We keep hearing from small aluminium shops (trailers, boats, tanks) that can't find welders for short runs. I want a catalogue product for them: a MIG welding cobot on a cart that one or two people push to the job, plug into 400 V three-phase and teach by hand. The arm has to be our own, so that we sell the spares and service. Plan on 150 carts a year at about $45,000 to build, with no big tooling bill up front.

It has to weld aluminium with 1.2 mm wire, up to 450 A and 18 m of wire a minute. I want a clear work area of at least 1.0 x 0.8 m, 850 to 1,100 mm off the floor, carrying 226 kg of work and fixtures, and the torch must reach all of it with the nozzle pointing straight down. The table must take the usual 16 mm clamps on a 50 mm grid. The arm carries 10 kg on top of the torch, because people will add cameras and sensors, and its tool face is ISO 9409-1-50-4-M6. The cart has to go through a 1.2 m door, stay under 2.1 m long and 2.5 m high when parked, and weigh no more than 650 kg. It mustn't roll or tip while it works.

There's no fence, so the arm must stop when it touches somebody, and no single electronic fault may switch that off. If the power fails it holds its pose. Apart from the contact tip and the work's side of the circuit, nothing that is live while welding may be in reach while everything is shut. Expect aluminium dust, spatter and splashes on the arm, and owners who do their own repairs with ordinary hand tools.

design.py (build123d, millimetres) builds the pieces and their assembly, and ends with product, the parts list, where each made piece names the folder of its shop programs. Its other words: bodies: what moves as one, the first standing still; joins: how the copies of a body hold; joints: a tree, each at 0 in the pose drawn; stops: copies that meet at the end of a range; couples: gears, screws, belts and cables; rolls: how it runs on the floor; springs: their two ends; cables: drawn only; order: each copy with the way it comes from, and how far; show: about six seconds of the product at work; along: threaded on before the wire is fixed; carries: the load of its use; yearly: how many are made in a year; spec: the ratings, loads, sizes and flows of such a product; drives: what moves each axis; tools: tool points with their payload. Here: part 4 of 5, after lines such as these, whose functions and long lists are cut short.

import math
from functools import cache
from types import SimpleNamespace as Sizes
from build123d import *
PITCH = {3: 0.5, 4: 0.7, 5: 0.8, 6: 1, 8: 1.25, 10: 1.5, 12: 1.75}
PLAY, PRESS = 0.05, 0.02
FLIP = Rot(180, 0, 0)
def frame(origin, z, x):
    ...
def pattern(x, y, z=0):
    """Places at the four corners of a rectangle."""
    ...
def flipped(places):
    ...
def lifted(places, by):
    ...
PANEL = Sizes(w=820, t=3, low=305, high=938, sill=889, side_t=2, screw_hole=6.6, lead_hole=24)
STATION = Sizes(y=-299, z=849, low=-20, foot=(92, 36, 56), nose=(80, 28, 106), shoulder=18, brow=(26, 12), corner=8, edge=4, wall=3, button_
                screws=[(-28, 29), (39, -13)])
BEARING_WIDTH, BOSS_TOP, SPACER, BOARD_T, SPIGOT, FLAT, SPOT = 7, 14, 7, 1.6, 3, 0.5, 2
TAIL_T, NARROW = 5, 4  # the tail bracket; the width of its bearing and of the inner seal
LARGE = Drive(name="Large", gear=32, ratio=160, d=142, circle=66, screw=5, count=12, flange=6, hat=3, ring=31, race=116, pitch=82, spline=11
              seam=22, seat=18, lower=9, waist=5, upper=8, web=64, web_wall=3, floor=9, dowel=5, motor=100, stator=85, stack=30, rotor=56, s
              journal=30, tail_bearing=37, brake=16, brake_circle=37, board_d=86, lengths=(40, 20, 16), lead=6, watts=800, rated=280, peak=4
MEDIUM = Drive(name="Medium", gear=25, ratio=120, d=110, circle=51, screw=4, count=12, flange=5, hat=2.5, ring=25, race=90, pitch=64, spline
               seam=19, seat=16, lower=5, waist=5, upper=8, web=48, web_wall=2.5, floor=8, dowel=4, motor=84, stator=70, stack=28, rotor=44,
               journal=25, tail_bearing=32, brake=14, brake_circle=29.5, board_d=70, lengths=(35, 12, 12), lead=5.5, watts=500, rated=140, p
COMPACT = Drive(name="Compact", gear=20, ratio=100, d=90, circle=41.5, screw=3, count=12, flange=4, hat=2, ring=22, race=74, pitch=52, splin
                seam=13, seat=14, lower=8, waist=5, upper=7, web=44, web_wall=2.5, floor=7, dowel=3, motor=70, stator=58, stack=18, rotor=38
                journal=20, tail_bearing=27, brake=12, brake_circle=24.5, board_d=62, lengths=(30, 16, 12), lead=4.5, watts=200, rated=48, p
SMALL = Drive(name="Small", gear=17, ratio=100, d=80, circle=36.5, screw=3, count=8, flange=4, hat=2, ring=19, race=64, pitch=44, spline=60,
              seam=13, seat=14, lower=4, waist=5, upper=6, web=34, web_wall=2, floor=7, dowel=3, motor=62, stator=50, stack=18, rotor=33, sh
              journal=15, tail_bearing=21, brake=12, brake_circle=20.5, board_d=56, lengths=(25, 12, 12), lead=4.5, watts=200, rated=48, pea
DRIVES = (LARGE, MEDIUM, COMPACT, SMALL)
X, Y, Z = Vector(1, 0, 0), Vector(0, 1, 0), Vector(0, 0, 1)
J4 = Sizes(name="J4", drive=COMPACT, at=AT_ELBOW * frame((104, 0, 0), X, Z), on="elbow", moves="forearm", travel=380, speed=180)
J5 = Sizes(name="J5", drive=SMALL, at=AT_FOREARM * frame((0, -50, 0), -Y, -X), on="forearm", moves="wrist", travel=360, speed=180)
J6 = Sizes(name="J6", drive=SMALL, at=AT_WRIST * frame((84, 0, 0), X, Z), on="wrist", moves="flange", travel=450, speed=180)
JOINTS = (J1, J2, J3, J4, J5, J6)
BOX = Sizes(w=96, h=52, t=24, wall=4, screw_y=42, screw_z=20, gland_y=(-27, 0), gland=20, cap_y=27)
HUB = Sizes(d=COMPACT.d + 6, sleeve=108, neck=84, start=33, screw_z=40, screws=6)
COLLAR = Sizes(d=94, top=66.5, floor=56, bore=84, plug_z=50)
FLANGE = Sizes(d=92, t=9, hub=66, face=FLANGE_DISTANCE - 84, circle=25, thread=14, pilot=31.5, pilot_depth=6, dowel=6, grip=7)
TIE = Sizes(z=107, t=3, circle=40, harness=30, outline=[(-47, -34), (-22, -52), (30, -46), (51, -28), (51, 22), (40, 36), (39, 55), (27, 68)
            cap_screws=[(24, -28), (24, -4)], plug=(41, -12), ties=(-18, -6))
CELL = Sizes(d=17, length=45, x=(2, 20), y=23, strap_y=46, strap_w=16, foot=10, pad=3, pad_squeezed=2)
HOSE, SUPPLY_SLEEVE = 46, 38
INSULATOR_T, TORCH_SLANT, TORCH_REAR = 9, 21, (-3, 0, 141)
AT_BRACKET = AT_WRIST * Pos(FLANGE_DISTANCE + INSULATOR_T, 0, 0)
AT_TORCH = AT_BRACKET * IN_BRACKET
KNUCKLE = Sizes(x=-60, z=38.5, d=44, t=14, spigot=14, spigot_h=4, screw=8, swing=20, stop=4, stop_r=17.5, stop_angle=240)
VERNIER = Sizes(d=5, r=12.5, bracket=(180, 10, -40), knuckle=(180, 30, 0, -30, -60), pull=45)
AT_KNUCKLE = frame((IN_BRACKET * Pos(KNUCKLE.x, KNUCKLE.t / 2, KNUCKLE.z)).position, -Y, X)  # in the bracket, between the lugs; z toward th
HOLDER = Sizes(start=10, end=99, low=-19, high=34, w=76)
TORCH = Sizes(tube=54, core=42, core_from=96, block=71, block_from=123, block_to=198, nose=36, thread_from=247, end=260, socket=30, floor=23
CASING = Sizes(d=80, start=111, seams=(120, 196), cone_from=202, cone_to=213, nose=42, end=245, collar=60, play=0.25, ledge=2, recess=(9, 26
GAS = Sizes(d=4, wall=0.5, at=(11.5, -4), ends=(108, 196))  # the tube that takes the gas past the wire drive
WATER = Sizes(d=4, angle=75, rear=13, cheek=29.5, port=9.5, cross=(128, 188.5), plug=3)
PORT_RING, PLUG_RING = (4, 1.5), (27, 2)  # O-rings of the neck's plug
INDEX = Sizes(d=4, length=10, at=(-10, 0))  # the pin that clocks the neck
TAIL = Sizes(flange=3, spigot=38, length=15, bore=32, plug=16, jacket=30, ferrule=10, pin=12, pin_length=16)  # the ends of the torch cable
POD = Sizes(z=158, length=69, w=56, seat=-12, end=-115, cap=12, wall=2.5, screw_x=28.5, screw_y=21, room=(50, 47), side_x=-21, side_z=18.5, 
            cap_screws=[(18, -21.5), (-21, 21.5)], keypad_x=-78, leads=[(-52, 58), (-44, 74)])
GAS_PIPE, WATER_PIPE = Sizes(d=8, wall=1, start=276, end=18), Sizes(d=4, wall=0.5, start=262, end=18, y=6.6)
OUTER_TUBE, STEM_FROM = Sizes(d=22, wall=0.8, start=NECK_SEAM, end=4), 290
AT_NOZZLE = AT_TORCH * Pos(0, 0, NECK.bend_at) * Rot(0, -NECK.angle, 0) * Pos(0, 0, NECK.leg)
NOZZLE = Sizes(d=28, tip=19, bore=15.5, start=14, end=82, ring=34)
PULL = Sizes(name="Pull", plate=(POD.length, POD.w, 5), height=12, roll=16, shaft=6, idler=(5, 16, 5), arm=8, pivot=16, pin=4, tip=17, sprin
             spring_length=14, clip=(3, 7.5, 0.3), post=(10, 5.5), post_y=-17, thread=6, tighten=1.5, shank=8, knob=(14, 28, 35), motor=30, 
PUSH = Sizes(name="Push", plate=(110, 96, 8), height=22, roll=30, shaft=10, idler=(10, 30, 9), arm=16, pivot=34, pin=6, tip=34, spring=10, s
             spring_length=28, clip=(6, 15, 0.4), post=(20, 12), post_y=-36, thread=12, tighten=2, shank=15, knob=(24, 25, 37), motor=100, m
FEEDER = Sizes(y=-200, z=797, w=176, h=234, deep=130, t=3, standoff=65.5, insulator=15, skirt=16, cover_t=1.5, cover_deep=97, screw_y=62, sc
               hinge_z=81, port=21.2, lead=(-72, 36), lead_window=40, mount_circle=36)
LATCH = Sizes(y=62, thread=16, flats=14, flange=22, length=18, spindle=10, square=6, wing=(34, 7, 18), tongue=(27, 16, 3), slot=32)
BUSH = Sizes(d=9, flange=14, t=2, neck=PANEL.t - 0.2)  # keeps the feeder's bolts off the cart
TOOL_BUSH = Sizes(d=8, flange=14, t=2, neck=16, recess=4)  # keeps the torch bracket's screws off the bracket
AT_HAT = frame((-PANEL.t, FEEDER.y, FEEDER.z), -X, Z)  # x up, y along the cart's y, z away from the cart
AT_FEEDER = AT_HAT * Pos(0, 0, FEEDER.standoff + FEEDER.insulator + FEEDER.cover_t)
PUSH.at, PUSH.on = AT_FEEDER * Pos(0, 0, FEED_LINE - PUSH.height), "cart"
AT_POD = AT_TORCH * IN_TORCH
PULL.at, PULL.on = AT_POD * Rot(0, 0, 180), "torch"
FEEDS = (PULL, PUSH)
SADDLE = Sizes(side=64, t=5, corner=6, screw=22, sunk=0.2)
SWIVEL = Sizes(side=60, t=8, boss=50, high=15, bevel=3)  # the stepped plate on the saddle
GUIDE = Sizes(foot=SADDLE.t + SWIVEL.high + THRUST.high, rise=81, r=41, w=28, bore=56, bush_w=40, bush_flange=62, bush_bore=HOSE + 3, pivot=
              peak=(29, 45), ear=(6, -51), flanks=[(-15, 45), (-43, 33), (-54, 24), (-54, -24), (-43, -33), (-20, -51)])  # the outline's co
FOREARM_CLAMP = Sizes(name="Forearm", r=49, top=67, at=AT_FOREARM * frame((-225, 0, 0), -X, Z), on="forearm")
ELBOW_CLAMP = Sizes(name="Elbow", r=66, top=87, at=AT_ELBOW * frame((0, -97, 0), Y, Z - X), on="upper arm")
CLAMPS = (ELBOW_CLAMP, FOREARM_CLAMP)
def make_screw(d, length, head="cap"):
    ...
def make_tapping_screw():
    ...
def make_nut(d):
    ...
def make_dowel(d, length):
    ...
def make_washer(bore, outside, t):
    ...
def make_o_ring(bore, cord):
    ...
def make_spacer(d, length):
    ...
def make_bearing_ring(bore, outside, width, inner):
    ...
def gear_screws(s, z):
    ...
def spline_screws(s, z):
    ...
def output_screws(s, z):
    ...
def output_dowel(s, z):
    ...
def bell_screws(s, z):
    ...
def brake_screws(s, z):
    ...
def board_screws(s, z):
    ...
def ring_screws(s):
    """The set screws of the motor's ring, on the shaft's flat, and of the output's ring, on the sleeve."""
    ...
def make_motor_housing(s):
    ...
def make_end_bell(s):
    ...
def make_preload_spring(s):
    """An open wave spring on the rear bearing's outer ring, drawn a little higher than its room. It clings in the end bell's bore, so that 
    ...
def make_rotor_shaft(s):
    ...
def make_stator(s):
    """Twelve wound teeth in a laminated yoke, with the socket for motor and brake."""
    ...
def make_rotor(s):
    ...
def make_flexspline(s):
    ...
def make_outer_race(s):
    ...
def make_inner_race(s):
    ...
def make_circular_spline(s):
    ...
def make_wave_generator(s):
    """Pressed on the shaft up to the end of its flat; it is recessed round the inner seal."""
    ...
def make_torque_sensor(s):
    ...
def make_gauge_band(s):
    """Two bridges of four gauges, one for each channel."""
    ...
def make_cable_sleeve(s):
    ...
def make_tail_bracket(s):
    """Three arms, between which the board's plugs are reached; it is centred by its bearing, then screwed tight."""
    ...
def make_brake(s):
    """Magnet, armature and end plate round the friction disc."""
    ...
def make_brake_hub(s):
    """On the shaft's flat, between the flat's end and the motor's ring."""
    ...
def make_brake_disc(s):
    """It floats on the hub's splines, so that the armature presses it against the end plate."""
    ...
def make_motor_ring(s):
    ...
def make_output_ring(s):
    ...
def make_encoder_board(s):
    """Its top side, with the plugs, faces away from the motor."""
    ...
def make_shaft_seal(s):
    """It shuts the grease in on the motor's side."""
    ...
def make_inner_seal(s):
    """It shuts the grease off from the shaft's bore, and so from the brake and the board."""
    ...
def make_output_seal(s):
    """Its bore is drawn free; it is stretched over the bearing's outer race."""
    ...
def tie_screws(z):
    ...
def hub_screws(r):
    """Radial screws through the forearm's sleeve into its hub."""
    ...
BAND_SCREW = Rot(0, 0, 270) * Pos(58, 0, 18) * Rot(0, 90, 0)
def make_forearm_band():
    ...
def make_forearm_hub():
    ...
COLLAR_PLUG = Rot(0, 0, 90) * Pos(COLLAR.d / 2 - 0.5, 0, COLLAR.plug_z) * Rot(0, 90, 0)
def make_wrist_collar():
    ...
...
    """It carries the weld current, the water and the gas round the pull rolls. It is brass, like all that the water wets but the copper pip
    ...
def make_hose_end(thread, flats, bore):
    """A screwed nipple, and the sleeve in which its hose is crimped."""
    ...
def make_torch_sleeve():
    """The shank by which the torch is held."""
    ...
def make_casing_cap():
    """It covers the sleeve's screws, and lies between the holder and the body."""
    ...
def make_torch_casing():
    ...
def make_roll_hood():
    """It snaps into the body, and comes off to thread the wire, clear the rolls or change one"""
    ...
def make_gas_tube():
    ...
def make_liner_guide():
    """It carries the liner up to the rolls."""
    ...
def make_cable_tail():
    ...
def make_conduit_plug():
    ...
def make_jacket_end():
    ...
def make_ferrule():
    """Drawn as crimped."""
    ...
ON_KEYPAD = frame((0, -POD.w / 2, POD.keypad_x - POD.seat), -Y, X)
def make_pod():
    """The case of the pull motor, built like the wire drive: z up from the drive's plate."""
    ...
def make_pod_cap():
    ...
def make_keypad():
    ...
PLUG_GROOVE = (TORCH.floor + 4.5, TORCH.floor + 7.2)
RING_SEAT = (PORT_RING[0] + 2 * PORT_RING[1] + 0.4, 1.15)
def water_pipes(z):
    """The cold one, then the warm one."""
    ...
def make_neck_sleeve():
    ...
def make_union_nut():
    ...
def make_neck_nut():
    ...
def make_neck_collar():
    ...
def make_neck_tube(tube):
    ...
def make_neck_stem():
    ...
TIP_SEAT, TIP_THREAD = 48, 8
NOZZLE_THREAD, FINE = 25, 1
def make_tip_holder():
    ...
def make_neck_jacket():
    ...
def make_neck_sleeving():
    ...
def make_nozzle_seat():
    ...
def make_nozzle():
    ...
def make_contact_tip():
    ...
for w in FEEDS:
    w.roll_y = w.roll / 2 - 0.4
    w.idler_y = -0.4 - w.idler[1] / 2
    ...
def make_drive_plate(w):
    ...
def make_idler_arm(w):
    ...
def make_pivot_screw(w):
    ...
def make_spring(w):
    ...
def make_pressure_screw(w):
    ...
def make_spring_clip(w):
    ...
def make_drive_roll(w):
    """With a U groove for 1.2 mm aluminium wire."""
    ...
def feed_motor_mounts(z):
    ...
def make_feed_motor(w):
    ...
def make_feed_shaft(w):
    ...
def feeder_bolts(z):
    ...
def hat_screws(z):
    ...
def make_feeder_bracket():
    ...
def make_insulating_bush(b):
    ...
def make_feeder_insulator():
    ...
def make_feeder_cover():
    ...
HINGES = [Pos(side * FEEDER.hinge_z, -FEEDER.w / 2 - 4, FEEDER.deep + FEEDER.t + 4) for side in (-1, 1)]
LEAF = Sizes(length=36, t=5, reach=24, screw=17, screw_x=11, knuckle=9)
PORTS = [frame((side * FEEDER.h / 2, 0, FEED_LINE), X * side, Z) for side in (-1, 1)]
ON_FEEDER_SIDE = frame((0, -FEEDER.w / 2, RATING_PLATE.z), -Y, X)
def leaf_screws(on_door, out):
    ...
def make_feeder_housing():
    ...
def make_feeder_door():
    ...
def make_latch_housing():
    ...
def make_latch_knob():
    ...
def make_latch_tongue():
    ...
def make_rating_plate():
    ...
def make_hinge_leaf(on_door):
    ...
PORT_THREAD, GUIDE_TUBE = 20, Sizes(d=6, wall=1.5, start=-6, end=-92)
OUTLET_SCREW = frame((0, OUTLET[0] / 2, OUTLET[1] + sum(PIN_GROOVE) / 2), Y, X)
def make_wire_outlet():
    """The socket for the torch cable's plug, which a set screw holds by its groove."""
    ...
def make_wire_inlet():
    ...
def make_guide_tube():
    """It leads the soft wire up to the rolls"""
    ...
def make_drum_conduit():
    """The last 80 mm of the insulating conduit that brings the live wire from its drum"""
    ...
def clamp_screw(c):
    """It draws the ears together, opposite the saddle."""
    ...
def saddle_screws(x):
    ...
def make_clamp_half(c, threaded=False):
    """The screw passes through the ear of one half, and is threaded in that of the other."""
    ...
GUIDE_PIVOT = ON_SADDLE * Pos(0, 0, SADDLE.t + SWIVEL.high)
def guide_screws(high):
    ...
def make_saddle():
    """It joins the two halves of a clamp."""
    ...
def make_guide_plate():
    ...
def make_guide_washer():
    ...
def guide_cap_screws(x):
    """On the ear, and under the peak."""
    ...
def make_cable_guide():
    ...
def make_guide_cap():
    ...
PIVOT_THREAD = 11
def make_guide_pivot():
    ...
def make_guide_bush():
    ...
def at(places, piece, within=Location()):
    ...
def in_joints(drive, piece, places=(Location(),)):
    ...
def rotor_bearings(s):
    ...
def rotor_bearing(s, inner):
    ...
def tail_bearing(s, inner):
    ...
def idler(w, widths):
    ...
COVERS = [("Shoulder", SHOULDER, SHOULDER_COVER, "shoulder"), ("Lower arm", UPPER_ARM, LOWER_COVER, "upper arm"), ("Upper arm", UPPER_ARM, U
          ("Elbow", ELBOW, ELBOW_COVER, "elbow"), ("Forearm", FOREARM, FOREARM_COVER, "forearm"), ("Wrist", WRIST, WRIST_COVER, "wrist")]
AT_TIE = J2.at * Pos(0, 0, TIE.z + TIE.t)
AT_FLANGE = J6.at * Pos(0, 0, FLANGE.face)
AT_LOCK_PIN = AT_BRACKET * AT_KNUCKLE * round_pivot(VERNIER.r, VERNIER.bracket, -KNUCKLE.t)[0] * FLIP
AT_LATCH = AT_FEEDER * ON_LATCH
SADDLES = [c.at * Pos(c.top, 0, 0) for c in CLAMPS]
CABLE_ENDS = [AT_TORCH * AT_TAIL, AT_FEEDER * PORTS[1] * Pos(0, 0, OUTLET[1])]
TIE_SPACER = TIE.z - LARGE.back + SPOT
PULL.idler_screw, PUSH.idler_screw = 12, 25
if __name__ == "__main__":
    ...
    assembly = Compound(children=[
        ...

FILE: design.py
        *in_joints(MEDIUM, make_cable_sleeve(MEDIUM)),  # Medium cable sleeve
        *in_joints(MEDIUM, make_dowel(MEDIUM.dowel, 10), output_dowel(MEDIUM, MEDIUM.face - 6)),  # Medium dowel
        *in_joints(MEDIUM, make_screw(MEDIUM.screw, MEDIUM.lengths[0]), gear_screws(MEDIUM, MEDIUM.ring)),  # Medium gear screw
        *in_joints(MEDIUM, make_screw(MEDIUM.screw, MEDIUM.lengths[1]), spline_screws(MEDIUM, MEDIUM.spline_top + MEDIUM.lower)),  # Medium spline screw
        *in_joints(COMPACT, make_motor_housing(COMPACT)),  # Compact motor housing
        *in_joints(COMPACT, make_end_bell(COMPACT)),  # Compact end bell
        *in_joints(COMPACT, make_rotor_shaft(COMPACT)),  # Compact rotor shaft
        *in_joints(COMPACT, make_stator(COMPACT)),  # Compact stator
        *in_joints(COMPACT, make_rotor(COMPACT)),  # Compact rotor
        *in_joints(COMPACT, rotor_bearing(COMPACT, True), rotor_bearings(COMPACT)),  # Compact bearing inner ring
        *in_joints(COMPACT, rotor_bearing(COMPACT, False), rotor_bearings(COMPACT)),  # Compact bearing outer ring
        *in_joints(COMPACT, make_preload_spring(COMPACT)),  # Compact preload spring
        *in_joints(COMPACT, make_shaft_seal(COMPACT)),  # Compact shaft seal
        *in_joints(COMPACT, make_inner_seal(COMPACT), [Pos(0, 0, COMPACT.spline_top - 2.5) * FLIP]),  # Compact inner seal
        *in_joints(COMPACT, make_brake(COMPACT)),  # Compact brake
        *in_joints(COMPACT, make_brake_hub(COMPACT)),  # Compact brake hub
        *in_joints(COMPACT, make_brake_disc(COMPACT)),  # Compact brake disc
        *in_joints(COMPACT, make_motor_ring(COMPACT)),  # Compact motor encoder ring
        *in_joints(COMPACT, make_output_ring(COMPACT)),  # Compact output encoder ring
        *in_joints(COMPACT, make_encoder_board(COMPACT), [Pos(0, 0, COMPACT.board) * FLIP]),  # Compact encoder board
        *in_joints(COMPACT, make_tail_bracket(COMPACT)),  # Compact tail bracket
        *in_joints(COMPACT, tail_bearing(COMPACT, True), [Pos(0, 0, COMPACT.bracket - NARROW)]),  # Compact tail inner ring
        *in_joints(COMPACT, tail_bearing(COMPACT, False), [Pos(0, 0, COMPACT.bracket - NARROW)]),  # Compact tail outer ring
        *in_joints(COMPACT, make_flexspline(COMPACT)),  # Compact flexspline
        *in_joints(COMPACT, make_circular_spline(COMPACT)),  # Compact circular spline
        *in_joints(COMPACT, make_wave_generator(COMPACT)),  # Compact wave generator
        *in_joints(COMPACT, make_outer_race(COMPACT)),  # Compact outer race
        *in_joints(COMPACT, make_inner_race(COMPACT)),  # Compact inner race
        *in_joints(COMPACT, make_output_seal(COMPACT)),  # Compact output seal
        *in_joints(COMPACT, make_torque_sensor(COMPACT)),  # Compact torque sensor
        *in_joints(COMPACT, make_gauge_band(COMPACT)),  # Compact gauge band
        *in_joints(COMPACT, make_cable_sleeve(COMPACT)),  # Compact cable sleeve
        *in_joints(COMPACT, make_dowel(COMPACT.dowel, 10), output_dowel(COMPACT, COMPACT.face - 6)),  # Compact dowel
        *in_joints(COMPACT, make_screw(COMPACT.screw, COMPACT.lengths[0]), gear_screws(COMPACT, COMPACT.ring)),  # Compact gear screw
        *in_joints(COMPACT, make_screw(COMPACT.screw, COMPACT.lengths[1]), spline_screws(COMPACT, COMPACT.spline_top + COMPACT.lower)),  # Compact spline screw
        *in_joints(SMALL, make_motor_housing(SMALL)),  # Small motor housing
        *in_joints(SMALL, make_end_bell(SMALL)),  # Small end bell
        *in_joints(SMALL, make_rotor_shaft(SMALL)),  # Small rotor shaft
        *in_joints(SMALL, make_stator(SMALL)),  # Small stator
        *in_joints(SMALL, make_rotor(SMALL)),  # Small rotor
        *in_joints(SMALL, rotor_bearing(SMALL, True), rotor_bearings(SMALL)),  # Small bearing inner ring
        *in_joints(SMALL, rotor_bearing(SMALL, False), rotor_bearings(SMALL)),  # Small bearing outer ring
        *in_joints(SMALL, make_preload_spring(SMALL)),  # Small preload spring
        *in_joints(SMALL, make_shaft_seal(SMALL)),  # Small shaft seal
        *in_joints(SMALL, make_inner_seal(SMALL), [Pos(0, 0, SMALL.spline_top - 2.5) * FLIP]),  # Small inner seal
        *in_joints(SMALL, make_brake(SMALL)),  # Small brake
        *in_joints(SMALL, make_brake_hub(SMALL)),  # Small brake hub
        *in_joints(SMALL, make_brake_disc(SMALL)),  # Small brake disc
        *in_joints(SMALL, make_motor_ring(SMALL)),  # Small motor encoder ring
        *in_joints(SMALL, make_output_ring(SMALL)),  # Small output encoder ring
        *in_joints(SMALL, make_encoder_board(SMALL), [Pos(0, 0, SMALL.board) * FLIP]),  # Small encoder board
        *in_joints(SMALL, make_tail_bracket(SMALL)),  # Small tail bracket
        *in_joints(SMALL, tail_bearing(SMALL, True), [Pos(0, 0, SMALL.bracket - NARROW)]),  # Small tail inner ring
        *in_joints(SMALL, tail_bearing(SMALL, False), [Pos(0, 0, SMALL.bracket - NARROW)]),  # Small tail outer ring
        *in_joints(SMALL, make_flexspline(SMALL)),  # Small flexspline
        *in_joints(SMALL, make_circular_spline(SMALL)),  # Small circular spline
        *in_joints(SMALL, make_wave_generator(SMALL)),  # Small wave generator
        *in_joints(SMALL, make_outer_race(SMALL)),  # Small outer race
        *in_joints(SMALL, make_inner_race(SMALL)),  # Small inner race
        *in_joints(SMALL, make_output_seal(SMALL)),  # Small output seal
        *in_joints(SMALL, make_torque_sensor(SMALL)),  # Small torque sensor
        *in_joints(SMALL, make_gauge_band(SMALL)),  # Small gauge band
        *in_joints(SMALL, make_cable_sleeve(SMALL)),  # Small cable sleeve
        *in_joints(SMALL, make_dowel(SMALL.dowel, 10), output_dowel(SMALL, SMALL.face - 6)),  # Small dowel
        *in_joints(SMALL, make_screw(SMALL.screw, SMALL.lengths[0]), gear_screws(SMALL, SMALL.ring)),  # Small gear screw

        *in_joints(SMALL, make_screw(SMALL.screw, SMALL.lengths[1]), spline_screws(SMALL, SMALL.spline_top + SMALL.lower)),  # Small spline screw
        *in_joints(LARGE, make_screw(LARGE.screw, LARGE.lengths[2]), output_screws(LARGE, LARGE.back - SPOT)),  # Large output screw
        *in_joints(MEDIUM, make_screw(MEDIUM.screw, MEDIUM.lengths[2]), output_screws(MEDIUM, MEDIUM.back - SPOT)),  # Medium output screw
        *at(output_screws(COMPACT, COMPACT.back), make_screw(COMPACT.screw, COMPACT.lengths[2]), J4.at),  # Compact output screw
        *at(output_screws(SMALL, SMALL.back - SPOT), make_screw(SMALL.screw, SMALL.lengths[2]), J5.at),  # Small output screw
        *at([j.at * p for j in JOINTS for p in bell_screws(j.drive, j.drive.bell)], make_screw(3, 12)),  # Bell screw
        *at([j.at * p for j in JOINTS for p in brake_screws(j.drive, j.drive.bell - 6)], make_screw(3, 12)),  # Brake screw
        *at([j.at * p for j in JOINTS for z in (j.drive.brake_end, j.drive.board_top) for p in board_screws(j.drive, z)], make_spacer(3, SPACER)),  # Board spacer
        *at([j.at * p for j in JOINTS for p in board_screws(j.drive, j.drive.bracket - TAIL_T)], make_screw(3, 25)),  # Board screw
        *at([j.at * p for j in JOINTS for p in ring_screws(j.drive)], make_screw(3, 3, "set")),  # Ring screw
        J4.at * make_forearm_hub(),  # Forearm hub-1
        *at(hub_screws(HUB.sleeve / 2 - 0.5), make_screw(5, 16, "sunk"), J4.at),  # Hub screw
        J4.at * make_forearm_band(),  # Forearm band-1
        J4.at * BAND_SCREW * make_screw(3, 10, "sunk"),  # Band screw-1
        J6.at * make_wrist_collar(),  # Wrist collar-1
        J6.at * COLLAR_PLUG * make_screw(5, 8, "sunk"),  # Collar plug-1
        J6.at * make_tool_flange(),  # Tool flange-1
        *at(output_dowel(SMALL, COLLAR.floor - 5), make_dowel(SMALL.dowel, 10), J6.at),  # Flange dowel
        *at(output_screws(SMALL, COLLAR.floor + FLANGE.grip), make_screw(3, 25), J6.at),  # Flange screw
        AT_TIE * make_tie_plate(),  # Tie plate-1
        *at(tie_screws(-TIE.t - TIE_SPACER), make_spacer(4, TIE_SPACER), AT_TIE),  # Tie spacer
        *at(tie_screws(0), make_screw(4, 40), AT_TIE),  # Tie screw
        AT_TIE * make_inner_cap(),  # Inner cap-1
        *at([Pos(x, y, 3) for x, y in TIE.cap_screws] + [Pos(x, y, 1) for x, y in STRAP_SCREWS], make_screw(3, 6), AT_TIE),  # Plate screw
        *at([frame((x, CELL.y, CELL.d / 2), Y, X) for x in CELL.x], make_cell(), AT_TIE),  # Cell
        AT_TIE * Pos(sum(CELL.x) / 2, CELL.strap_y, STRAP_HEIGHT) * make_cell_pad(),  # Cell pad-1
        AT_TIE * make_cell_strap(),  # Cell strap-1
        AT_TIE * Pos(*TIE.plug) * make_cell_plug(),  # Cell plug-1
        *at([Pos(TIE.plug[0], y) for y in TIE.ties], make_cable_tie(), AT_TIE),  # Cable tie
        AT_FLANGE * make_insulating_disc(),  # Insulating disc-1
        *at(flange_dowel(-10) + bracket_dowels(INSULATOR_T - 4), make_dowel(FLANGE.dowel, 14), AT_FLANGE),  # Tool dowel
        AT_BRACKET * make_torch_bracket(),  # Torch bracket-1
        *at(flipped(flange_screws(-TOOL_BUSH.recess)), make_insulating_bush(TOOL_BUSH), AT_BRACKET * ON_BRACKET),  # Bracket bush
        *at(flange_screws(TOOL_BUSH.t - TOOL_BUSH.recess), make_washer(6.4, 12, 1.6), AT_BRACKET * ON_BRACKET),  # Bracket washer
        *at(flange_screws(TOOL_BUSH.t - TOOL_BUSH.recess + 1.6), make_screw(6, 35), AT_BRACKET * ON_BRACKET),  # Bracket screw
        AT_BRACKET * AT_KNUCKLE * stop_pin(-KNUCKLE.spigot_h) * make_dowel(KNUCKLE.stop, 12),  # Knuckle stop-1
        AT_TORCH * make_torch_knuckle(),  # Torch knuckle-1
        AT_BRACKET * AT_KNUCKLE * Pos(0, 0, -KNUCKLE.t) * FLIP * make_screw(KNUCKLE.screw, 25),  # Knuckle screw-1
        AT_LOCK_PIN * make_lock_pin(),  # Lock pin-1
        AT_TORCH * TORCH_KEY * Pos(0, 0, -8.5) * make_dowel(TORCH.key, 12),  # Torch key-1
        AT_TORCH * make_torch_holder(),  # Torch holder-1
        *at(holder_screws(HOLDER.high), make_screw(5, 65), AT_TORCH),  # Holder screw
        AT_TORCH * make_torch_body(),  # Torch body-1
        AT_TORCH * make_torch_sleeve(),  # Torch sleeve-1
        AT_TORCH * Pos(*GAS.at) * make_gas_tube(),  # Gas tube-1
        *at([Pos(0, 0, POD.z) * FLIP, Pos(0, 0, POD.z)], make_liner_guide(), AT_TORCH),  # Liner guide
        *at(WATER_PLUGS, make_dowel(WATER.d + PRESS, WATER.plug), AT_TORCH),  # Water plug
        *at(HOSE_ENDS, make_hose_end(6, 8, 3.5), AT_TORCH),  # Hose end
        AT_TORCH * POWER_END * make_hose_end(POWER_THREAD, 12, WATER.d),  # Power cable end-1
        AT_TORCH * Pos(*INDEX.at, TORCH.floor - INDEX.length / 2) * make_dowel(INDEX.d, INDEX.length),  # Index pin-1
        *at(sleeve_screws(TORCH.tube / 2 - 0.5, TORCH.screw_z[1]), make_screw(4, 12, "sunk"), AT_TORCH),  # Sleeve screw
        *at(sleeve_screws(TORCH.tube / 2 - 0.5, TORCH.screw_z[0]), make_screw(4, 10, "sunk"), AT_TORCH),  # Tail screw
        AT_TORCH * make_casing_cap(),  # Casing cap-1
        AT_TORCH * make_torch_casing(),  # Torch casing-1
        AT_TORCH * make_roll_hood(),  # Roll hood-1
        CABLE_ENDS[0] * make_cable_tail(),  # Cable tail-1
        CABLE_ENDS[1] * make_conduit_plug(),  # Conduit plug-1
        *at(CABLE_ENDS, make_jacket_end()),  # Jacket end
        CABLE_ENDS[0] * make_ferrule(),  # Torch ferrule-1
        CABLE_ENDS[1] * make_ferrule(),  # Feeder ferrule-1
        AT_FEEDER * PORTS[1] * OUTLET_SCREW * make_screw(5, 10, "set"),  # Outlet screw-1
        *at(flipped(pattern(POD.screw_x, POD.screw_y, -PULL.plate[2])), make_screw(3, 12), PULL.at),  # Drive plate screw
        AT_POD * make_pod(),  # Pod-1
        *at(pod_screws(POD.side_y), make_tapping_screw(), AT_TORCH),  # Pod screw
        AT_POD * Pos(0, 0, POD.end - POD.seat) * make_pod_cap(),  # Pod cap-1
        *at(flipped([Pos(x, y, POD.end - POD.seat - 2.5) for x, y in POD.cap_screws]), make_tapping_screw(), AT_POD),  # Pod cap screw
        AT_POD * ON_KEYPAD * make_keypad(),  # Keypad-1
        AT_TORCH * make_neck_sleeve(),  # Neck sleeve-1
        AT_TORCH * make_union_nut(),  # Union nut-1
        AT_TORCH * make_neck_nut(),  # Neck nut-1
        *at(water_ports(WATER.port, TORCH.floor + RING_SEAT[1] / 2), make_o_ring(*PORT_RING), AT_TORCH),  # Port O-ring
        AT_TORCH * Pos(0, 0, sum(PLUG_GROOVE) / 2) * make_o_ring(*PLUG_RING),  # Plug O-ring-1
        AT_TORCH * make_neck_collar(),  # Neck collar-1
        AT_TORCH * make_neck_tube(GAS_PIPE),  # Neck gas pipe-1
        *at(water_pipes(0), make_neck_tube(WATER_PIPE), AT_TORCH),  # Neck water pipe
        AT_NOZZLE * make_neck_jacket(),  # Neck jacket-1
        AT_NOZZLE * make_neck_sleeving(),  # Neck sleeving-1
        AT_TORCH * make_neck_stem(),  # Neck stem-1
        AT_TORCH * make_neck_tube(OUTER_TUBE),  # Neck-1
        AT_NOZZLE * make_tip_holder(),  # Tip holder-1
        AT_NOZZLE * make_nozzle_seat(),  # Nozzle seat-1
        AT_NOZZLE * make_nozzle(),  # Nozzle-1
        AT_NOZZLE * Pos(0, 0, TIP_SEAT) * make_contact_tip(),  # Contact tip-1
        *at([PULL.at], make_drive_plate(PULL)),  # Pull drive plate
        *at([PULL.at * Pos(0, PULL.roll_y)], make_feed_motor(PULL)),  # Pull motor
        *at([PULL.at * Pos(0, PULL.roll_y)], make_feed_shaft(PULL)),  # Pull motor shaft
        *at([PULL.at * Pos(0, PULL.roll_y)], make_drive_roll(PULL)),  # Pull roll
        *at(PULL.motor_screws, make_screw(PULL.screw, PULL.plate[2] * 2, "sunk"), PULL.at),  # Pull motor screw
        *at([PULL.at], make_idler_arm(PULL)),  # Pull idler arm
        *at([Pos(-PULL.pivot, PULL.idler_y)], make_pivot_screw(PULL), PULL.at),  # Pull pivot screw
        *at([idler(PULL, 0)], make_bearing_ring(*PULL.idler, True)),  # Pull idler inner ring
        *at([idler(PULL, 0)], make_bearing_ring(*PULL.idler, False)),  # Pull idler outer ring
        *at([idler(PULL, 1)], make_screw(PULL.idler[0], PULL.idler_screw)),  # Pull idler screw
        *at(lifted([PULL.pressure_screw * FLIP], PULL.clip[2]), make_spring(PULL), PULL.at),  # Pull spring
        *at([PULL.pressure_screw], make_spring_clip(PULL), PULL.at),  # Pull spring clip
        *at([PULL.pressure_screw], make_pressure_screw(PULL), PULL.at),  # Pull pressure screw
        *at([PUSH.at], make_drive_plate(PUSH)),  # Push drive plate
        *at([PUSH.at * Pos(0, PUSH.roll_y)], make_feed_motor(PUSH)),  # Push motor
        *at([PUSH.at * Pos(0, PUSH.roll_y)], make_feed_shaft(PUSH)),  # Push motor shaft
        *at([PUSH.at * Pos(0, PUSH.roll_y)], make_drive_roll(PUSH)),  # Push roll
        *at(PUSH.motor_screws, make_screw(PUSH.screw, PUSH.plate[2] * 2, "sunk"), PUSH.at),  # Push motor screw
        *at([PUSH.at], make_idler_arm(PUSH)),  # Push idler arm
        *at([Pos(-PUSH.pivot, PUSH.idler_y)], make_pivot_screw(PUSH), PUSH.at),  # Push pivot screw
        *at([idler(PUSH, 0)], make_bearing_ring(*PUSH.idler, True)),  # Push idler inner ring
        *at([idler(PUSH, 0)], make_bearing_ring(*PUSH.idler, False)),  # Push idler outer ring
        *at([idler(PUSH, 1)], make_screw(PUSH.idler[0], PUSH.idler_screw)),  # Push idler screw
        *at(lifted([PUSH.pressure_screw * FLIP], PUSH.clip[2]), make_spring(PUSH), PUSH.at),  # Push spring
        *at([PUSH.pressure_screw], make_spring_clip(PUSH), PUSH.at),  # Push spring clip
        *at([PUSH.pressure_screw], make_pressure_screw(PUSH), PUSH.at),  # Push pressure screw
        *at([w.at * Pos(0, w.roll_y) * w.set_screw * Pos(0, 0, w.shaft / 2 - FLAT + 4 - w.roll * 0.4) for w in FEEDS], make_screw(3, 4, "set")),  # Set screw
        AT_HAT * make_feeder_bracket(),  # Feeder bracket-1
        *at(hat_screws(PANEL.t), make_screw(6, 12), AT_HAT),  # Feeder bracket screw
        *at(flipped(hat_screws(-PANEL.t) + feeder_bolts(FEEDER.standoff - PANEL.t - BUSH.t)), make_nut(6), AT_HAT),  # Feeder nut
        *at(feeder_bolts(FEEDER.standoff - PANEL.t), make_insulating_bush(BUSH), AT_HAT),  # Insulating bush
        AT_HAT * Pos(0, 0, FEEDER.standoff) * make_feeder_insulator(),  # Feeder insulator-1
        AT_FEEDER * Pos(0, 0, -FEEDER.cover_t) * make_feeder_cover(),  # Feeder cover-1
        AT_FEEDER * make_feeder_housing(),  # Feeder housing-1
        *at(feeder_bolts(FEEDER.t), make_screw(6, 35), AT_FEEDER),  # Feeder bolt
        *at(feed_motor_mounts(0), make_screw(5, 12), AT_FEEDER),  # Feeder motor screw
        AT_FEEDER * make_feeder_door(),  # Feeder door-1
        AT_FEEDER * ON_FEEDER_SIDE * make_rating_plate(),  # Rating plate-1
        AT_LATCH * make_latch_housing(),  # Latch housing-1
        AT_LATCH * make_latch_knob(),  # Latch knob-1
        AT_LATCH * Pos(0, 0, -FEEDER.t) * FLIP * make_nut(LATCH.thread),  # Latch nut-1
        AT_LATCH * make_latch_tongue(),  # Latch tongue-1
        AT_LATCH * Pos(0, 0, -LATCH.length - 0.1 - LATCH.tongue[2]) * FLIP * make_washer(4.3, 9, 0.8),  # Latch washer-1
        AT_LATCH * Pos(0, 0, -LATCH.length - 0.9 - LATCH.tongue[2]) * FLIP * make_screw(4, 8),  # Latch screw-1
        *at(HINGES, make_hinge_leaf(False), AT_FEEDER),  # Hinge base
        *at(HINGES, make_hinge_leaf(True), AT_FEEDER),  # Hinge leaf
        *at([h * p for on_door in (False, True) for h in HINGES for p in leaf_screws(on_door, LEAF.t)], make_tapping_screw(), AT_FEEDER),  # Hinge screw
        AT_FEEDER * PORTS[0] * make_wire_inlet(),  # Wire inlet-1
        AT_FEEDER * PORTS[1] * make_wire_outlet(),  # Wire outlet-1
        *at(flipped(lifted(PORTS, -FEEDER.t)), make_nut(PORT_THREAD), AT_FEEDER),  # Port nut
        *at(PORTS, make_guide_tube(), AT_FEEDER),  # Guide tube
        AT_FEEDER * PORTS[0] * make_drum_conduit(),  # Drum conduit-1
        ELBOW_CLAMP.at * make_clamp_half(ELBOW_CLAMP),  # Elbow clamp half-1
        ELBOW_CLAMP.at * FLIP * make_clamp_half(ELBOW_CLAMP, threaded=True),  # Elbow threaded half-1
        FOREARM_CLAMP.at * make_clamp_half(FOREARM_CLAMP),  # Forearm clamp half-1
        FOREARM_CLAMP.at * FLIP * make_clamp_half(FOREARM_CLAMP, threaded=True),  # Forearm threaded half-1
        *at(SADDLES, make_saddle()),  # Saddle
        *at([s * p for s in SADDLES for p in saddle_screws(SADDLE.t - SADDLE.sunk)], make_screw(5, 16, "sunk")),  # Saddle screw
        *at([c.at * clamp_screw(c) for c in CLAMPS], make_screw(5, 25)),  # Clamp screw
        *at(SADDLES, make_guide_plate()),  # Guide plate
        *at([s * GUIDE_PIVOT for s in SADDLES], make_guide_washer()),  # Guide washer
        *at(SADDLES, make_cable_guide()),  # Cable guide
        *at([s * GUIDE_PIVOT for s in SADDLES], make_guide_pivot()),  # Guide pivot
        *at(SADDLES, make_guide_cap()),  # Guide cap
        *at([s * p for s in SADDLES for p in guide_cap_screws(GUIDE.grip)], make_screw(5, 20)),  # Guide cap screw
        *at([s * p for s in SADDLES for p in guide_screws(SADDLE.t + SWIVEL.t)], make_screw(5, 20, "sunk")),  # Guide screw
        *at([s * p for s in SADDLES for p in flipped(guide_screws(0))], make_nut(5)),  # Guide nut
        *at([s * Pos(GUIDE.rise, 0, 0) for s in SADDLES], make_guide_bush()),  # Guide bush
    ])


# ---------------------------------------------------------------- what the pieces are
WHITE, BLACK, CHARCOAL, GREEN = "#cfd0d2 paint", "#232323 paint", "#3a3a38 paint", "#12b85c plastic"
STEEL, ALLOY, CASTING = "mild steel S235", "aluminium 6061-T6", "aluminium A356"
pieces = {}


def made(material, finish, *names, **more):
    for name in names:
        pieces[name] = {"folder": name.lower().replace(" ", "_"), "material": material, "finish": finish, **more}


def bought(name, article, finish=None, grams=None, **more):
    pieces[name] = {"bought": article, **({"finish": finish} if finish else {}), **({"grams": grams} if grams else {}), **more}


def threads(places, d, depth, male=False, pitch=None):
    return [{"male": male, "d": d, "pitch": pitch or PITCH[d], "from": p.position, "to": (p * Pos(0, 0, -depth)).position} for p in places]


made(STEEL, CHARCOAL, "Floor plate")
made(STEEL, "dark grey steel", "Table top")  # pickled plate, bare and oiled: the weld current returns through its face. It is too long for the blackening bath
made(STEEL, CHARCOAL, "Post", "Control post", "Side rail", "Cross rail", "Runner", "Door", "Feeder panel", "Control panel", "Side panel", "Tablet shelf")
made(STEEL, BLACK, "Adapter plate", "Feeder bracket", "Feeder cover")
made("galvanised steel DX51D", "zinc steel", "Spatter tray")
made("aluminium 6063-T6", CHARCOAL, "Door track")
made(CASTING, BLACK, "Base")
made(CASTING, WHITE, "Shoulder", "Upper arm", "Elbow", "Forearm", "Wrist", inside="aluminium")
made("PA12", WHITE, *[f"{name} cover" for name, *_ in COVERS])
made("rubber NBR", "#555555 rubber", *[f"{name} gasket" for name, *_ in COVERS], "Lid gasket", "Box gasket")
made("acrylic", GREEN, "Base ring")
made("PA6", GREEN, "Forearm band")
made("PA12", "black plastic", "Inner cap", "Pod", "Button station", "Torch casing", "Casing cap", "Roll hood")
made("PA12", "#b9b9b9 plastic", "Pod cap")
made("PA6", "#b9b9b9 plastic", "Guide bush")
made(ALLOY, BLACK, "Connector box", "Torch bracket", "Torch knuckle", "Torch holder")
made(ALLOY, CHARCOAL, "Wrist collar")
made("brass C360", "silver", "Torch body", threads=threads([Pos(0, 0, TORCH.end)], TORCH.nose, TORCH.end - TORCH.thread_from, True, TORCH_THREAD))
made(ALLOY, "aluminium", "Cable tail", "Guide plate")
made(ALLOY, BLACK, "Conduit plug")
made("brass C360", "brass", "Union nut", threads=threads([Pos(0, 0, CASING.end + 0.5) * FLIP], TORCH.nose, 16, False, TORCH_THREAD))
made("phenolic laminate", "#8c8c8c plastic", "Neck nut", "Neck collar")
for w in FEEDS:
    made("acetal (POM)", "black plastic", f"{w.name} pressure screw", threads=threads([FLIP], w.thread, w.shoulder - w.relief, True))
made(ALLOY, "aluminium", "Forearm hub", "Saddle", "Elbow clamp half", "Elbow threaded half", "Forearm clamp half", "Forearm threaded half", "Pull drive plate", "Push drive plate", "Pull idler arm",
     "Push idler arm")
made("aluminium 7075-T6", "aluminium", "Tool flange")
made("aluminium 5052-H32", "aluminium", "Base lid", "Feeder housing", "Feeder door", "Rating plate")
made("stainless steel 304", "stainless steel", "Tie plate", "Cell strap", "Neck", "Neck stem")
made("phenolic laminate", "#e4e4e0 plastic", "Insulating disc")
made("acetal (POM)", "black plastic", "Feeder insulator")
made("acetal (POM)", "#9a9a9a plastic", "Guide washer")
made("PA6", "black plastic", "Wire inlet", "Cable guide", "Guide cap")
made("brass C360", "#44444c paint", "Nozzle seat", threads=threads([Pos(0, 0, NOZZLE.start + 12)], NOZZLE_THREAD, 9, True, FINE))
made("phenolic laminate", "#a8a8a8 plastic", "Torch sleeve")
made("PA6", "white plastic", "Guide tube")
made("copper", "copper", "Tip holder", "Neck gas pipe", "Neck water pipe", "Neck jacket")
made("brass C360", "brass", "Wire outlet", "Gas tube", "Liner guide")
made("brass C360", "silver", "Neck sleeve")
made("brass C360", "nickel", "Nozzle", threads=threads([Pos(0, 0, NOZZLE.start) * FLIP], NOZZLE_THREAD, 13, False, FINE))
made(STEEL, CHARCOAL, "Hanger")
made("steel C45", "steel", "Pull roll", "Push roll")
made("spring steel", "steel", "Pull spring", "Push spring")

for name, article in {
        "ISO4762 M3x6": ["Plate screw"], "ISO4762 M3x10": ["Small cover screw"], "ISO4762 M3x12": ["Bell screw", "Brake screw", "Drive plate screw"], "ISO4762 M3x25": ["Flange screw", "Board screw"],
        "ISO4762 M4x12": ["Large cover screw"], "ISO4762 M4x25": ["Box screw"], "ISO4762 M4x40": ["Tie screw"], "ISO4762 M5x8": ["Tray peg"], "ISO4762 M5x12": ["Feeder motor screw", "Pull idler screw", "Handle screw"],
        "ISO4762 M4x8": ["Latch screw"], "ISO4762 M5x25": ["Clamp screw"], "ISO4762 M5x20": ["Guide cap screw"], "ISO4762 M5x65": ["Holder screw"], "ISO4762 M6x12": ["Feeder bracket screw"],
        "ISO4762 M6x35": ["Bracket screw", "Feeder bolt"], "ISO4762 M8x16": ["Unit screw", "Lug screw"], "ISO4762 M8x20": ["Caster screw", "Adapter screw"],
        "ISO4762 M8x40": ["Base bolt"], "ISO4762 M10x25": ["Push idler screw"], "ISO7380 M5x8": ["Panel screw"], "ISO7380 M6x12": ["Shelf screw"], "ISO10642 M3x8": ["Lid screw"],
        "ISO10642 M3x10": ["Pull motor screw", "Band screw"], "ISO10642 M4x20": ["Track screw"], "ISO10642 M5x8": ["Collar plug"], "ISO10642 M5x16": ["Hub screw", "Push motor screw", "Saddle screw"],
        "ISO10642 M4x10": ["Tail screw"], "ISO10642 M4x12": ["Sleeve screw"], "ISO4026 M5x10": ["Outlet screw"], "ISO7089 M6": ["Bracket washer"], "ISO2338 4x10": ["Index pin"], "ISO2338 6x12": ["Torch key"],
        "ORING 4x1.5": ["Port O-ring"], "ORING 27x2": ["Plug O-ring"], "ISO4762 M8x25": ["Knuckle screw"], "ISO2338 4x12": ["Knuckle stop"], "ISO10642 M5x20": ["Guide screw"], "ISO7089 M4": ["Latch washer"],
        "ISO7380 M5x12": ["Hanger screw"], "ISO7380 M5x20": ["Hanger peg"],
        "ISO10642 M6x20": ["Top screw"], "ISO4026 M3x3": ["Ring screw"], "ISO4026 M3x4": ["Set screw"], "ISO2338 3x10": ["Flange dowel"], "TAPPING 2.9x9.5": ["Station screw", "Pod screw", "Pod cap screw", "Hinge screw"],
        "ISO4032 M5": ["Handle nut", "Guide nut", "Hanger nut"], "ISO4032 M6": ["Shelf nut", "Feeder nut"], "ISO4035 M20x1.5": ["Port nut"], "ISO2338 8x24": ["Base dowel"], "ISO2338 6x14": ["Tool dowel"],
        "BEARING 625": ["Pull idler inner ring", "Pull idler outer ring"], "BEARING 6200": ["Push idler inner ring", "Push idler outer ring"]}.items():
    for piece in article:
        bought(piece, name, "blackened steel" if "cover" in piece or piece in ("Panel screw", "Adapter screw", "Top screw", "Handle screw", "Pod screw", "Hinge screw", "Collar plug", "Hanger screw", "Knuckle screw", "Guide nut") else None)
pieces["Base bolt"]["finish"] = pieces["Lug screw"]["finish"] = "zinc steel"
for s in DRIVES:
    n, k = s.name, (s.d / LARGE.d) ** 2.7  # catalogue masses go with the size
    reducer = f"strain wave reducer, hollow hat type with crossed roller bearing, size {s.gear}, {s.ratio}:1"
    motor = f"frameless AC servo motor {s.stator} x {s.stack}, 200 V {s.watts} W"
    bearing = f"ball bearing 68{s.shaft // 5:02}-2RS C3 {s.shaft}x{s.bearing}x{BEARING_WIDTH}"
    tail = f"ball bearing 67{2 if s.journal == 15 else s.journal // 5:02}-2RS {s.journal}x{s.tail_bearing}x{NARROW}"
    brake = f"spring-applied disc brake {s.stator - 2} x {s.brake} with splined hub and floating disc, 24 V 10 W"
    made(ALLOY, "aluminium", f"{n} motor housing", f"{n} end bell", f"{n} cable sleeve", f"{n} tail bracket")
    made("steel C45", "steel", f"{n} rotor shaft")
    made("aluminium 7075-T6", "aluminium", f"{n} torque sensor")
    made("FR4", "green", f"{n} encoder board")
    bought(f"{n} stator", motor, "copper", round(620 * k, -1))
    bought(f"{n} rotor", motor, "blackened steel", round(200 * k, -1))
    bought(f"{n} flexspline", reducer, "steel", round(220 * k, -1))
    bought(f"{n} circular spline", reducer, "blackened steel", round(470 * k, -1), threads=threads(spline_screws(s, s.spline_top), s.screw, s.spline_top - s.ring - 1))
    bought(f"{n} wave generator", reducer, "steel", round(s.gear ** 3 / 74, -1))
    bought(f"{n} outer race", reducer, "steel", round(850 * k, -1))
    bought(f"{n} inner race", reducer, "steel", round(830 * k, -1))
    bought(f"{n} bearing inner ring", bearing, "steel", round(s.shaft * 0.3))
    bought(f"{n} bearing outer ring", bearing, "steel", round(s.shaft * 0.55))
    bought(f"{n} brake", brake, "blackened steel", round(420 * k, -1), threads=threads(board_screws(s, s.brake_end), 3, 6))
    bought(f"{n} brake hub", brake, "steel", round(s.shaft * 0.7))
    bought(f"{n} brake disc", brake, "steel", round(35 * k))
    bought(f"{n} tail inner ring", tail, "steel", round(s.journal * 0.11))
    bought(f"{n} tail outer ring", tail, "steel", round(s.journal * 0.17))
    bought(f"{n} preload spring", f"wave spring for a {s.bearing} ball bearing, 30 N", "blackened steel", 1, material="spring steel", flexible=True)
    for kind, bore, screw in zip(("motor", "output"), (s.shaft, s.journal), ring_screws(s)):
        mouth = Pos(s.ring_d / 2 - screw.position.X, 0, 0) * screw
        bought(f"{n} {kind} encoder ring", f"magnetic encoder ring on a steel hub, {bore} x {s.ring_d}, absolute", "#404040 plastic", round((s.ring_d ** 2 - bore ** 2) / 45),
               threads=threads([mouth], 3, (s.ring_d - bore) / 2))
    bought(f"{n} gauge band", f"flexible circuit with two separate 350 ohm full bridges of shear gauges, for a {s.web - 2 * s.web_wall:g} bore", "#c47a1e plastic", 2)
    bought(f"{n} inner seal", f"lip seal {s.track}x{s.seal}x{NARROW}", "black rubber", s.shaft // 9, material="rubber NBR")
    bought(f"{n} shaft seal", f"lip seal {s.shaft}x{s.bearing}x5", "black rubber", s.shaft // 6, material="rubber NBR")
    bought(f"{n} output seal", f"slim V-ring seal for a {s.d} shaft", "black rubber", s.d // 30, material="rubber NBR")
    bought(f"{n} dowel", f"ISO2338 {s.dowel}x10")
    for kind, length in zip(("gear", "spline", "output"), s.lengths):
        bought(f"{n} {kind} screw", f"ISO4762 M{s.screw}x{length}", "blackened steel")
for w, grams in ((PULL, 260), (PUSH, 1900)):
    motor = f"servo gearmotor {w.motor} x {w.motor_length} with encoder, insulated flange and shaft, 42 V {w.watts} W"
    holes = threads([Pos(0, -w.roll_y, -w.plate[2]) * p for p in w.motor_screws], w.screw, 11)
    mounts = threads([Pos(0, -w.roll_y) * p for p in feed_motor_mounts(-w.plate[2] - w.motor_length)], 5, 12) if w is PUSH else []
    bought(f"{w.name} motor", motor, "blackened steel", grams, threads=holes + mounts)
    bought(f"{w.name} motor shaft", motor, "steel", round(w.shaft ** 2.6 / 13))
    bought(f"{w.name} spring clip", f"push-on retaining clip for a {w.clip[0]} pin, {w.clip[1]} across", "blackened steel", round(w.clip[1] ** 2 / 500, 1), material="spring steel", flexible=True)
    bought(f"{w.name} pivot screw", f"shoulder screw {w.pin} x M{w.pin_thread}", "blackened steel", round(w.pin ** 3 / 36), threads=threads([Location()], w.pin_thread, w.plate[2] - 0.5, True))
for kind, fork in (("Rigid", "rigid caster 200, polyurethane, 400 kg"), ("Swivel", "swivel caster 200 with a pedal that locks wheel and swivel, polyurethane, 400 kg")):
    bought(f"{kind} fork", fork, "zinc steel", 1500)
    bought(f"{kind} hub", fork, "aluminium", 900)
    bought(f"{kind} tyre", fork, "#1e1e1e plastic", 1100, material="TPU")
bought("Swivel plate", fork, "zinc steel", 900)
bought("Brake pedal", fork, "zinc steel", 300)
bought("Handle", "bridge handle 104, aluminium", "aluminium", 80)
bought("Power source", "MIG power source 450 A, 208 to 575 V three-phase, with gas valve and feeder drives", "#2e2a2a paint", 68000)
bought("Controller", "robot controller, 100 to 240 V, with six-axis amplifier and safety inputs", "#55575a paint", 20000)
bought("Cooler", "torch cooler 230 V 400 W with flow switch", "#b01c1c paint", 18000)
bought("Mains box", "mains box with 32 A inlet, isolator, slow fuses and safety contactor", "#8d9092 paint", 8000)
bought("Tablet", "tablet teach pendant with enabling switch", "black plastic", 1400)
bought("Stop switch", "emergency stop 22 mm, two channels, 24 V 2 A", "#e8c21a plastic", 50, threads=threads([Location()], 22, 18, True, 1))
bought("Stop mushroom", pieces["Stop switch"]["bought"], "#e2401c plastic", 10)
bought("Reset button", "push button 22 mm, 24 V 2 A", "#1e50b4 plastic", 40, threads=threads([Location()], 22, 18, True, 1))
bought("Button nut", "ring nut M22x1", "black plastic", 3, threads=threads([Pos(0, 0, -STATION.wall)], 22, 6, False, 1))
bought("Gland", "cable gland M20x1.5", "black plastic", 15, threads=threads([Location()], BOX.gland, 8, True, 1.5))
bought("Grommet", f"rubber grommet for a {PANEL.lead_hole} hole in {PANEL.t} sheet", "black rubber", 2, material="rubber NBR")
bought("Insulating bush", f"shoulder bush for M6, {BUSH.d} x {PANEL.t}", "white plastic", 0.5, material="PA6")
bought("Bracket bush", f"insulating shoulder bush for M6, {TOOL_BUSH.d} x {TOOL_BUSH.neck}, glass-filled", "black plastic", 0.8, material="PA6-GF30")
bought("Neck sleeving", "mica tube 20 x 0.7, 700 C, 2 kV", "white plastic", 3, material="mica")
bought("Water plug", f"sealing plug {WATER.d} x {WATER.plug}, brass", "brass", 0.3)
bought("Hose end", "swivel hose end M6 with crimp sleeve, for a 5 x 1.5 hose", "brass", 9, threads=threads([Location()], 6, 4.8, True))
bought("Power cable end", "crimped end M10x1 of a water-cooled power cable, 500 A", "brass", 24, threads=threads([Location()], POWER_THREAD, 8, True, 1))
bought("Jacket end", f"cable jacket {HOSE} x 4, its last {TAIL.jacket} mm", "#262626 rubber", 20, material="rubber CR")
bought("Torch ferrule", f"crimp ring for a {HOSE} hose", "stainless steel", 15)
bought("Feeder ferrule", f"crimp ring for a {HOSE} hose, black", "blackened steel", 15)
bought("Guide pivot", f"shoulder screw {GUIDE.pivot} x {GUIDE.pivot_length}, M6", "blackened steel", 12, threads=threads([Location()], 6, PIVOT_THREAD, True))
bought("Work lug", "tube lug 70 mm2, M8", "copper", 40)
bought("Earth lug", "tube lug 6 mm2, M8", "copper", 4)
bought("Drum conduit", f"insulating wire conduit {TAIL.pin} x 4.5, 3 m, with a plastic hood for the wire drum, its last 80 mm", "black plastic", 10, material="PA6")
bought("Service cap", "vent cap M10", "#9a9a9a plastic", 6, threads=threads([Location()], 10, 7, True))
bought("Board spacer", f"spacer 3.2 x 6 x {SPACER}, aluminium", "aluminium", 0.4)
bought("Status lamp", "green LED strip 8 x 460, self-adhesive, 24 V 2 W", "white plastic", 6, flexible=True)
bought("Tie spacer", f"spacer 4.2 x 8 x {TIE_SPACER}", "aluminium", 3)
bought("Cell", "lithium cell CR17450 with PTC fuse, blocking diode and leads, 3 V 2600 mAh", "#14604a plastic", 22)
bought("Cell pad", f"self-adhesive foam pad, {CELL.pad} thick", "black rubber", 0.3, material="EPDM foam")
bought("Cell plug", "two-way plug and socket pair, 3 A", "black plastic", 3)
bought("Cable tie", "cable tie 2.5 x 100", "white plastic", 0.3, material="PA6", flexible=True)
bought("Keypad", "membrane keypad, four keys, 24 V", "#3c3c3c plastic", 4)
bought("Contact tip", "contact tip M8 for 1.2 mm wire", "copper", 14, threads=threads([Location()], TIP_THREAD, 9, True))
bought("Lock pin", f"ball lock pin {VERNIER.d} x {2 * KNUCKLE.t}, stainless", "stainless steel", 12)
latch = "quarter-turn latch M16x1 with wing knob and detents"
bought("Latch housing", latch, "black plastic", 6, threads=threads([Location()], LATCH.thread, LATCH.length, True, 1))
bought("Latch knob", latch, "black plastic", 9, threads=threads([Pos(0, 0, 0.2 - LATCH.length - LATCH.tongue[2]) * FLIP], 4, 10))
bought("Latch nut", "lock nut M16x1", "zinc steel", 7, threads=threads([Pos(0, 0, 4)], LATCH.thread, 4, False, 1))
bought("Latch tongue", f"straight cam {LATCH.tongue[0]} for a quarter-turn latch", "zinc steel", 11)
for name in ("Hinge base", "Hinge leaf"):
    bought(name, "torque hinge 36 mm, 0.8 N m", "black plastic", 9)

# ---------------------------------------------------------------- bodies, joins, joints and the order of assembly
bodies, joins, order = {"cart": []}, [], []


def some(name, count=1, batch=0):
    """The names of one batch of copies."""
    return [f"{name}-{batch * count + k + 1}" for k in range(count)]


def ones(*names):
    return [f"{name}-1" for name in names]


def of(joint, kind, count=1):
    return some(f"{joint.drive.name} {kind}", count, [j.name for j in JOINTS if j.drive is joint.drive].index(joint.name))


def way(place, local=Z):
    return Vector(*(round(v, 6) for v in (place * Pos(local)).position - place.position))


def put(copies, toward=None, travel=60, **more):
    return {"put": copies, **({"from": toward, "travel": travel} if toward else {}), **more}


def each(copies, places, travel=40):
    return [put([copy], way(place), travel) for copy, place in zip(copies, places)]


def group(name, steps, toward, travel):
    return [{"group": name, "steps": steps}, put(["@" + name], toward, travel)]


def copies_of(steps):
    return [copy for step in steps for copy in (copies_of(step["steps"]) if "steps" in step else step["put"]) if copy[0] != "@"]


def carry(body, *lists):
    bodies.setdefault(body, []).extend(copy for copies in lists for copy in copies)


def join(how, *copies):
    joins.extend([a, b, how] for a, b in zip(copies[::2], copies[1::2]))


def hinge(name, on, moves, place, **more):
    return {"name": name, "type": "hinge", "on": on, "moves": moves, "at": place.position, "axis": way(place), **more}


joints, couples, drives, stops, springs = [], [], [], [], []


# Each joint is bedded in its socket with flange sealant, and the screws of arm, torch and feeder take thread locker; neither is listed
# The ranges are the bare arm's. On the cart the controller's zones keep the links off the table, and the turns within what the torch cable allows
def fit_joint(j):
    """Lists one joint, and gives the steps that build it and screw it into its link."""
    s, k, out = j.drive, JOINTS.index(j), way(j.at)
    part = lambda kind: of(j, kind)[0]
    inner, outer = of(j, "bearing inner ring", 2), of(j, "bearing outer ring", 2)
    shaft, housing, sensor, rotor = part("rotor shaft"), part("motor housing"), part("torque sensor"), f"{j.name} rotor"
    bell_screws, brake_screws, spacers, board_screws, set_screws = (some(name, count, k) for name, count in (("Bell screw", 4), ("Brake screw", 3), ("Board spacer", 6), ("Board screw", 3), ("Ring screw", 2)))
    gear = [part(kind) for kind in ("flexspline", "outer race", "inner race", "circular spline", "wave generator")]
    carry(j.on, map(part, ("motor housing", "end bell", "preload spring", "stator", "shaft seal", "brake", "encoder board", "tail bracket", "tail outer ring", "flexspline", "outer race", "output seal")),
          outer, bell_screws, brake_screws, spacers, board_screws, of(j, "gear screw", s.count))
    carry(rotor, map(part, ("rotor shaft", "rotor", "brake hub", "brake disc", "motor encoder ring", "wave generator")), inner, set_screws[:1])
    carry(j.moves, map(part, ("inner race", "circular spline", "torque sensor", "gauge band", "inner seal", "cable sleeve", "output encoder ring", "tail inner ring", "dowel")), set_screws[1:],
          of(j, "spline screw", s.count))
    join("glue", part("stator"), housing, part("rotor"), shaft, part("gauge band"), sensor)
    join("press", inner[0], shaft, inner[1], shaft, outer[0], housing, part("wave generator"), shaft, part("shaft seal"), housing, part("output seal"), part("outer race"), part("dowel"), sensor,
         part("inner seal"), sensor, part("cable sleeve"), sensor, part("tail outer ring"), part("tail bracket"))
    joints.append(hinge(j.name, j.on, j.moves, j.at * Pos(0, 0, s.seam), range=[-j.travel / 2, j.travel / 2]))
    joints.append(hinge(rotor, j.on, rotor, j.at))
    couples.append({"follows": rotor, "drive": j.name, "ratio": s.ratio + 1, "between": [part("wave generator"), part("circular spline")], "unit": True})
    drives.append({"joint": j.name, "by": [part("stator"), part("rotor")], "rated": s.rated, "peak": s.peak, "speed": j.speed, "brake": True})
    spindle = [put([shaft]), put([part("rotor")], -out, 90), put([inner[0], outer[0]], out, 70), put([inner[1], outer[1]], -out, 60)]
    bell = [put([part("end bell")]), put([part("preload spring")], out, 20)]
    output = [put([sensor]), put([part("gauge band")], out, 40), put([part("cable sleeve")], out, 160), put([part("inner seal")], -out, 150), put([part("dowel")], out, 20)]
    tail, across = [put([part("tail bracket")]), put([part("tail inner ring"), part("tail outer ring")], out, 15)], way(j.at, X)
    steps = [put([housing]), put([part("stator")], -out, 60), *group(rotor, spindle, -out, 120), *group(f"{j.name} end bell", bell, -out, 50), put(bell_screws, -out, 45),
             put([part("shaft seal")], out, 50), put(gear, out, 60), put([part("brake"), part("brake hub"), part("brake disc")], -out, 40), put(brake_screws, -out, 35),
             put([part("motor encoder ring")], -out, 20), put(set_screws[:1], across, 60), *group(f"{j.name} sensor", output, out, 160), put(of(j, "spline screw", s.count), out, 45),
             put(spacers[:3], -out, 40), put([part("encoder board")], -out, 30), put([part("output encoder ring")], -out, 20), put(set_screws[1:], across, 60), put(spacers[3:], -out, 20),
             *group(f"{j.name} tail", tail, -out, 20), put(board_screws, -out, 35), put([part("output seal")], out, 60)]
    return [*group(f"{j.name} drive", steps, out, 150), put(of(j, "gear screw", s.count), out, 90)]


def fit_link(j, link, screws, travel=160):
    carry(j.moves, [link], screws)
    return [put([link], way(j.at), 120), put(screws, way(j.at), travel)]


def fit_covers():
    steps, used = [], {3: 0, 4: 0}
    for name, link, cover, body in COVERS:
        out, first = cover.face.z_dir, used[cover.screw]
        used[cover.screw] += len(cover.screws)
        screws = some("Large cover screw" if cover.screw == 4 else "Small cover screw", used[cover.screw])[first:]
        carry(body, ones(f"{name} gasket", f"{name} cover"), screws)
        steps += [put(ones(f"{name} gasket"), out, 70), put(ones(f"{name} cover"), out, 70), put(screws, out, 70)]
    return steps
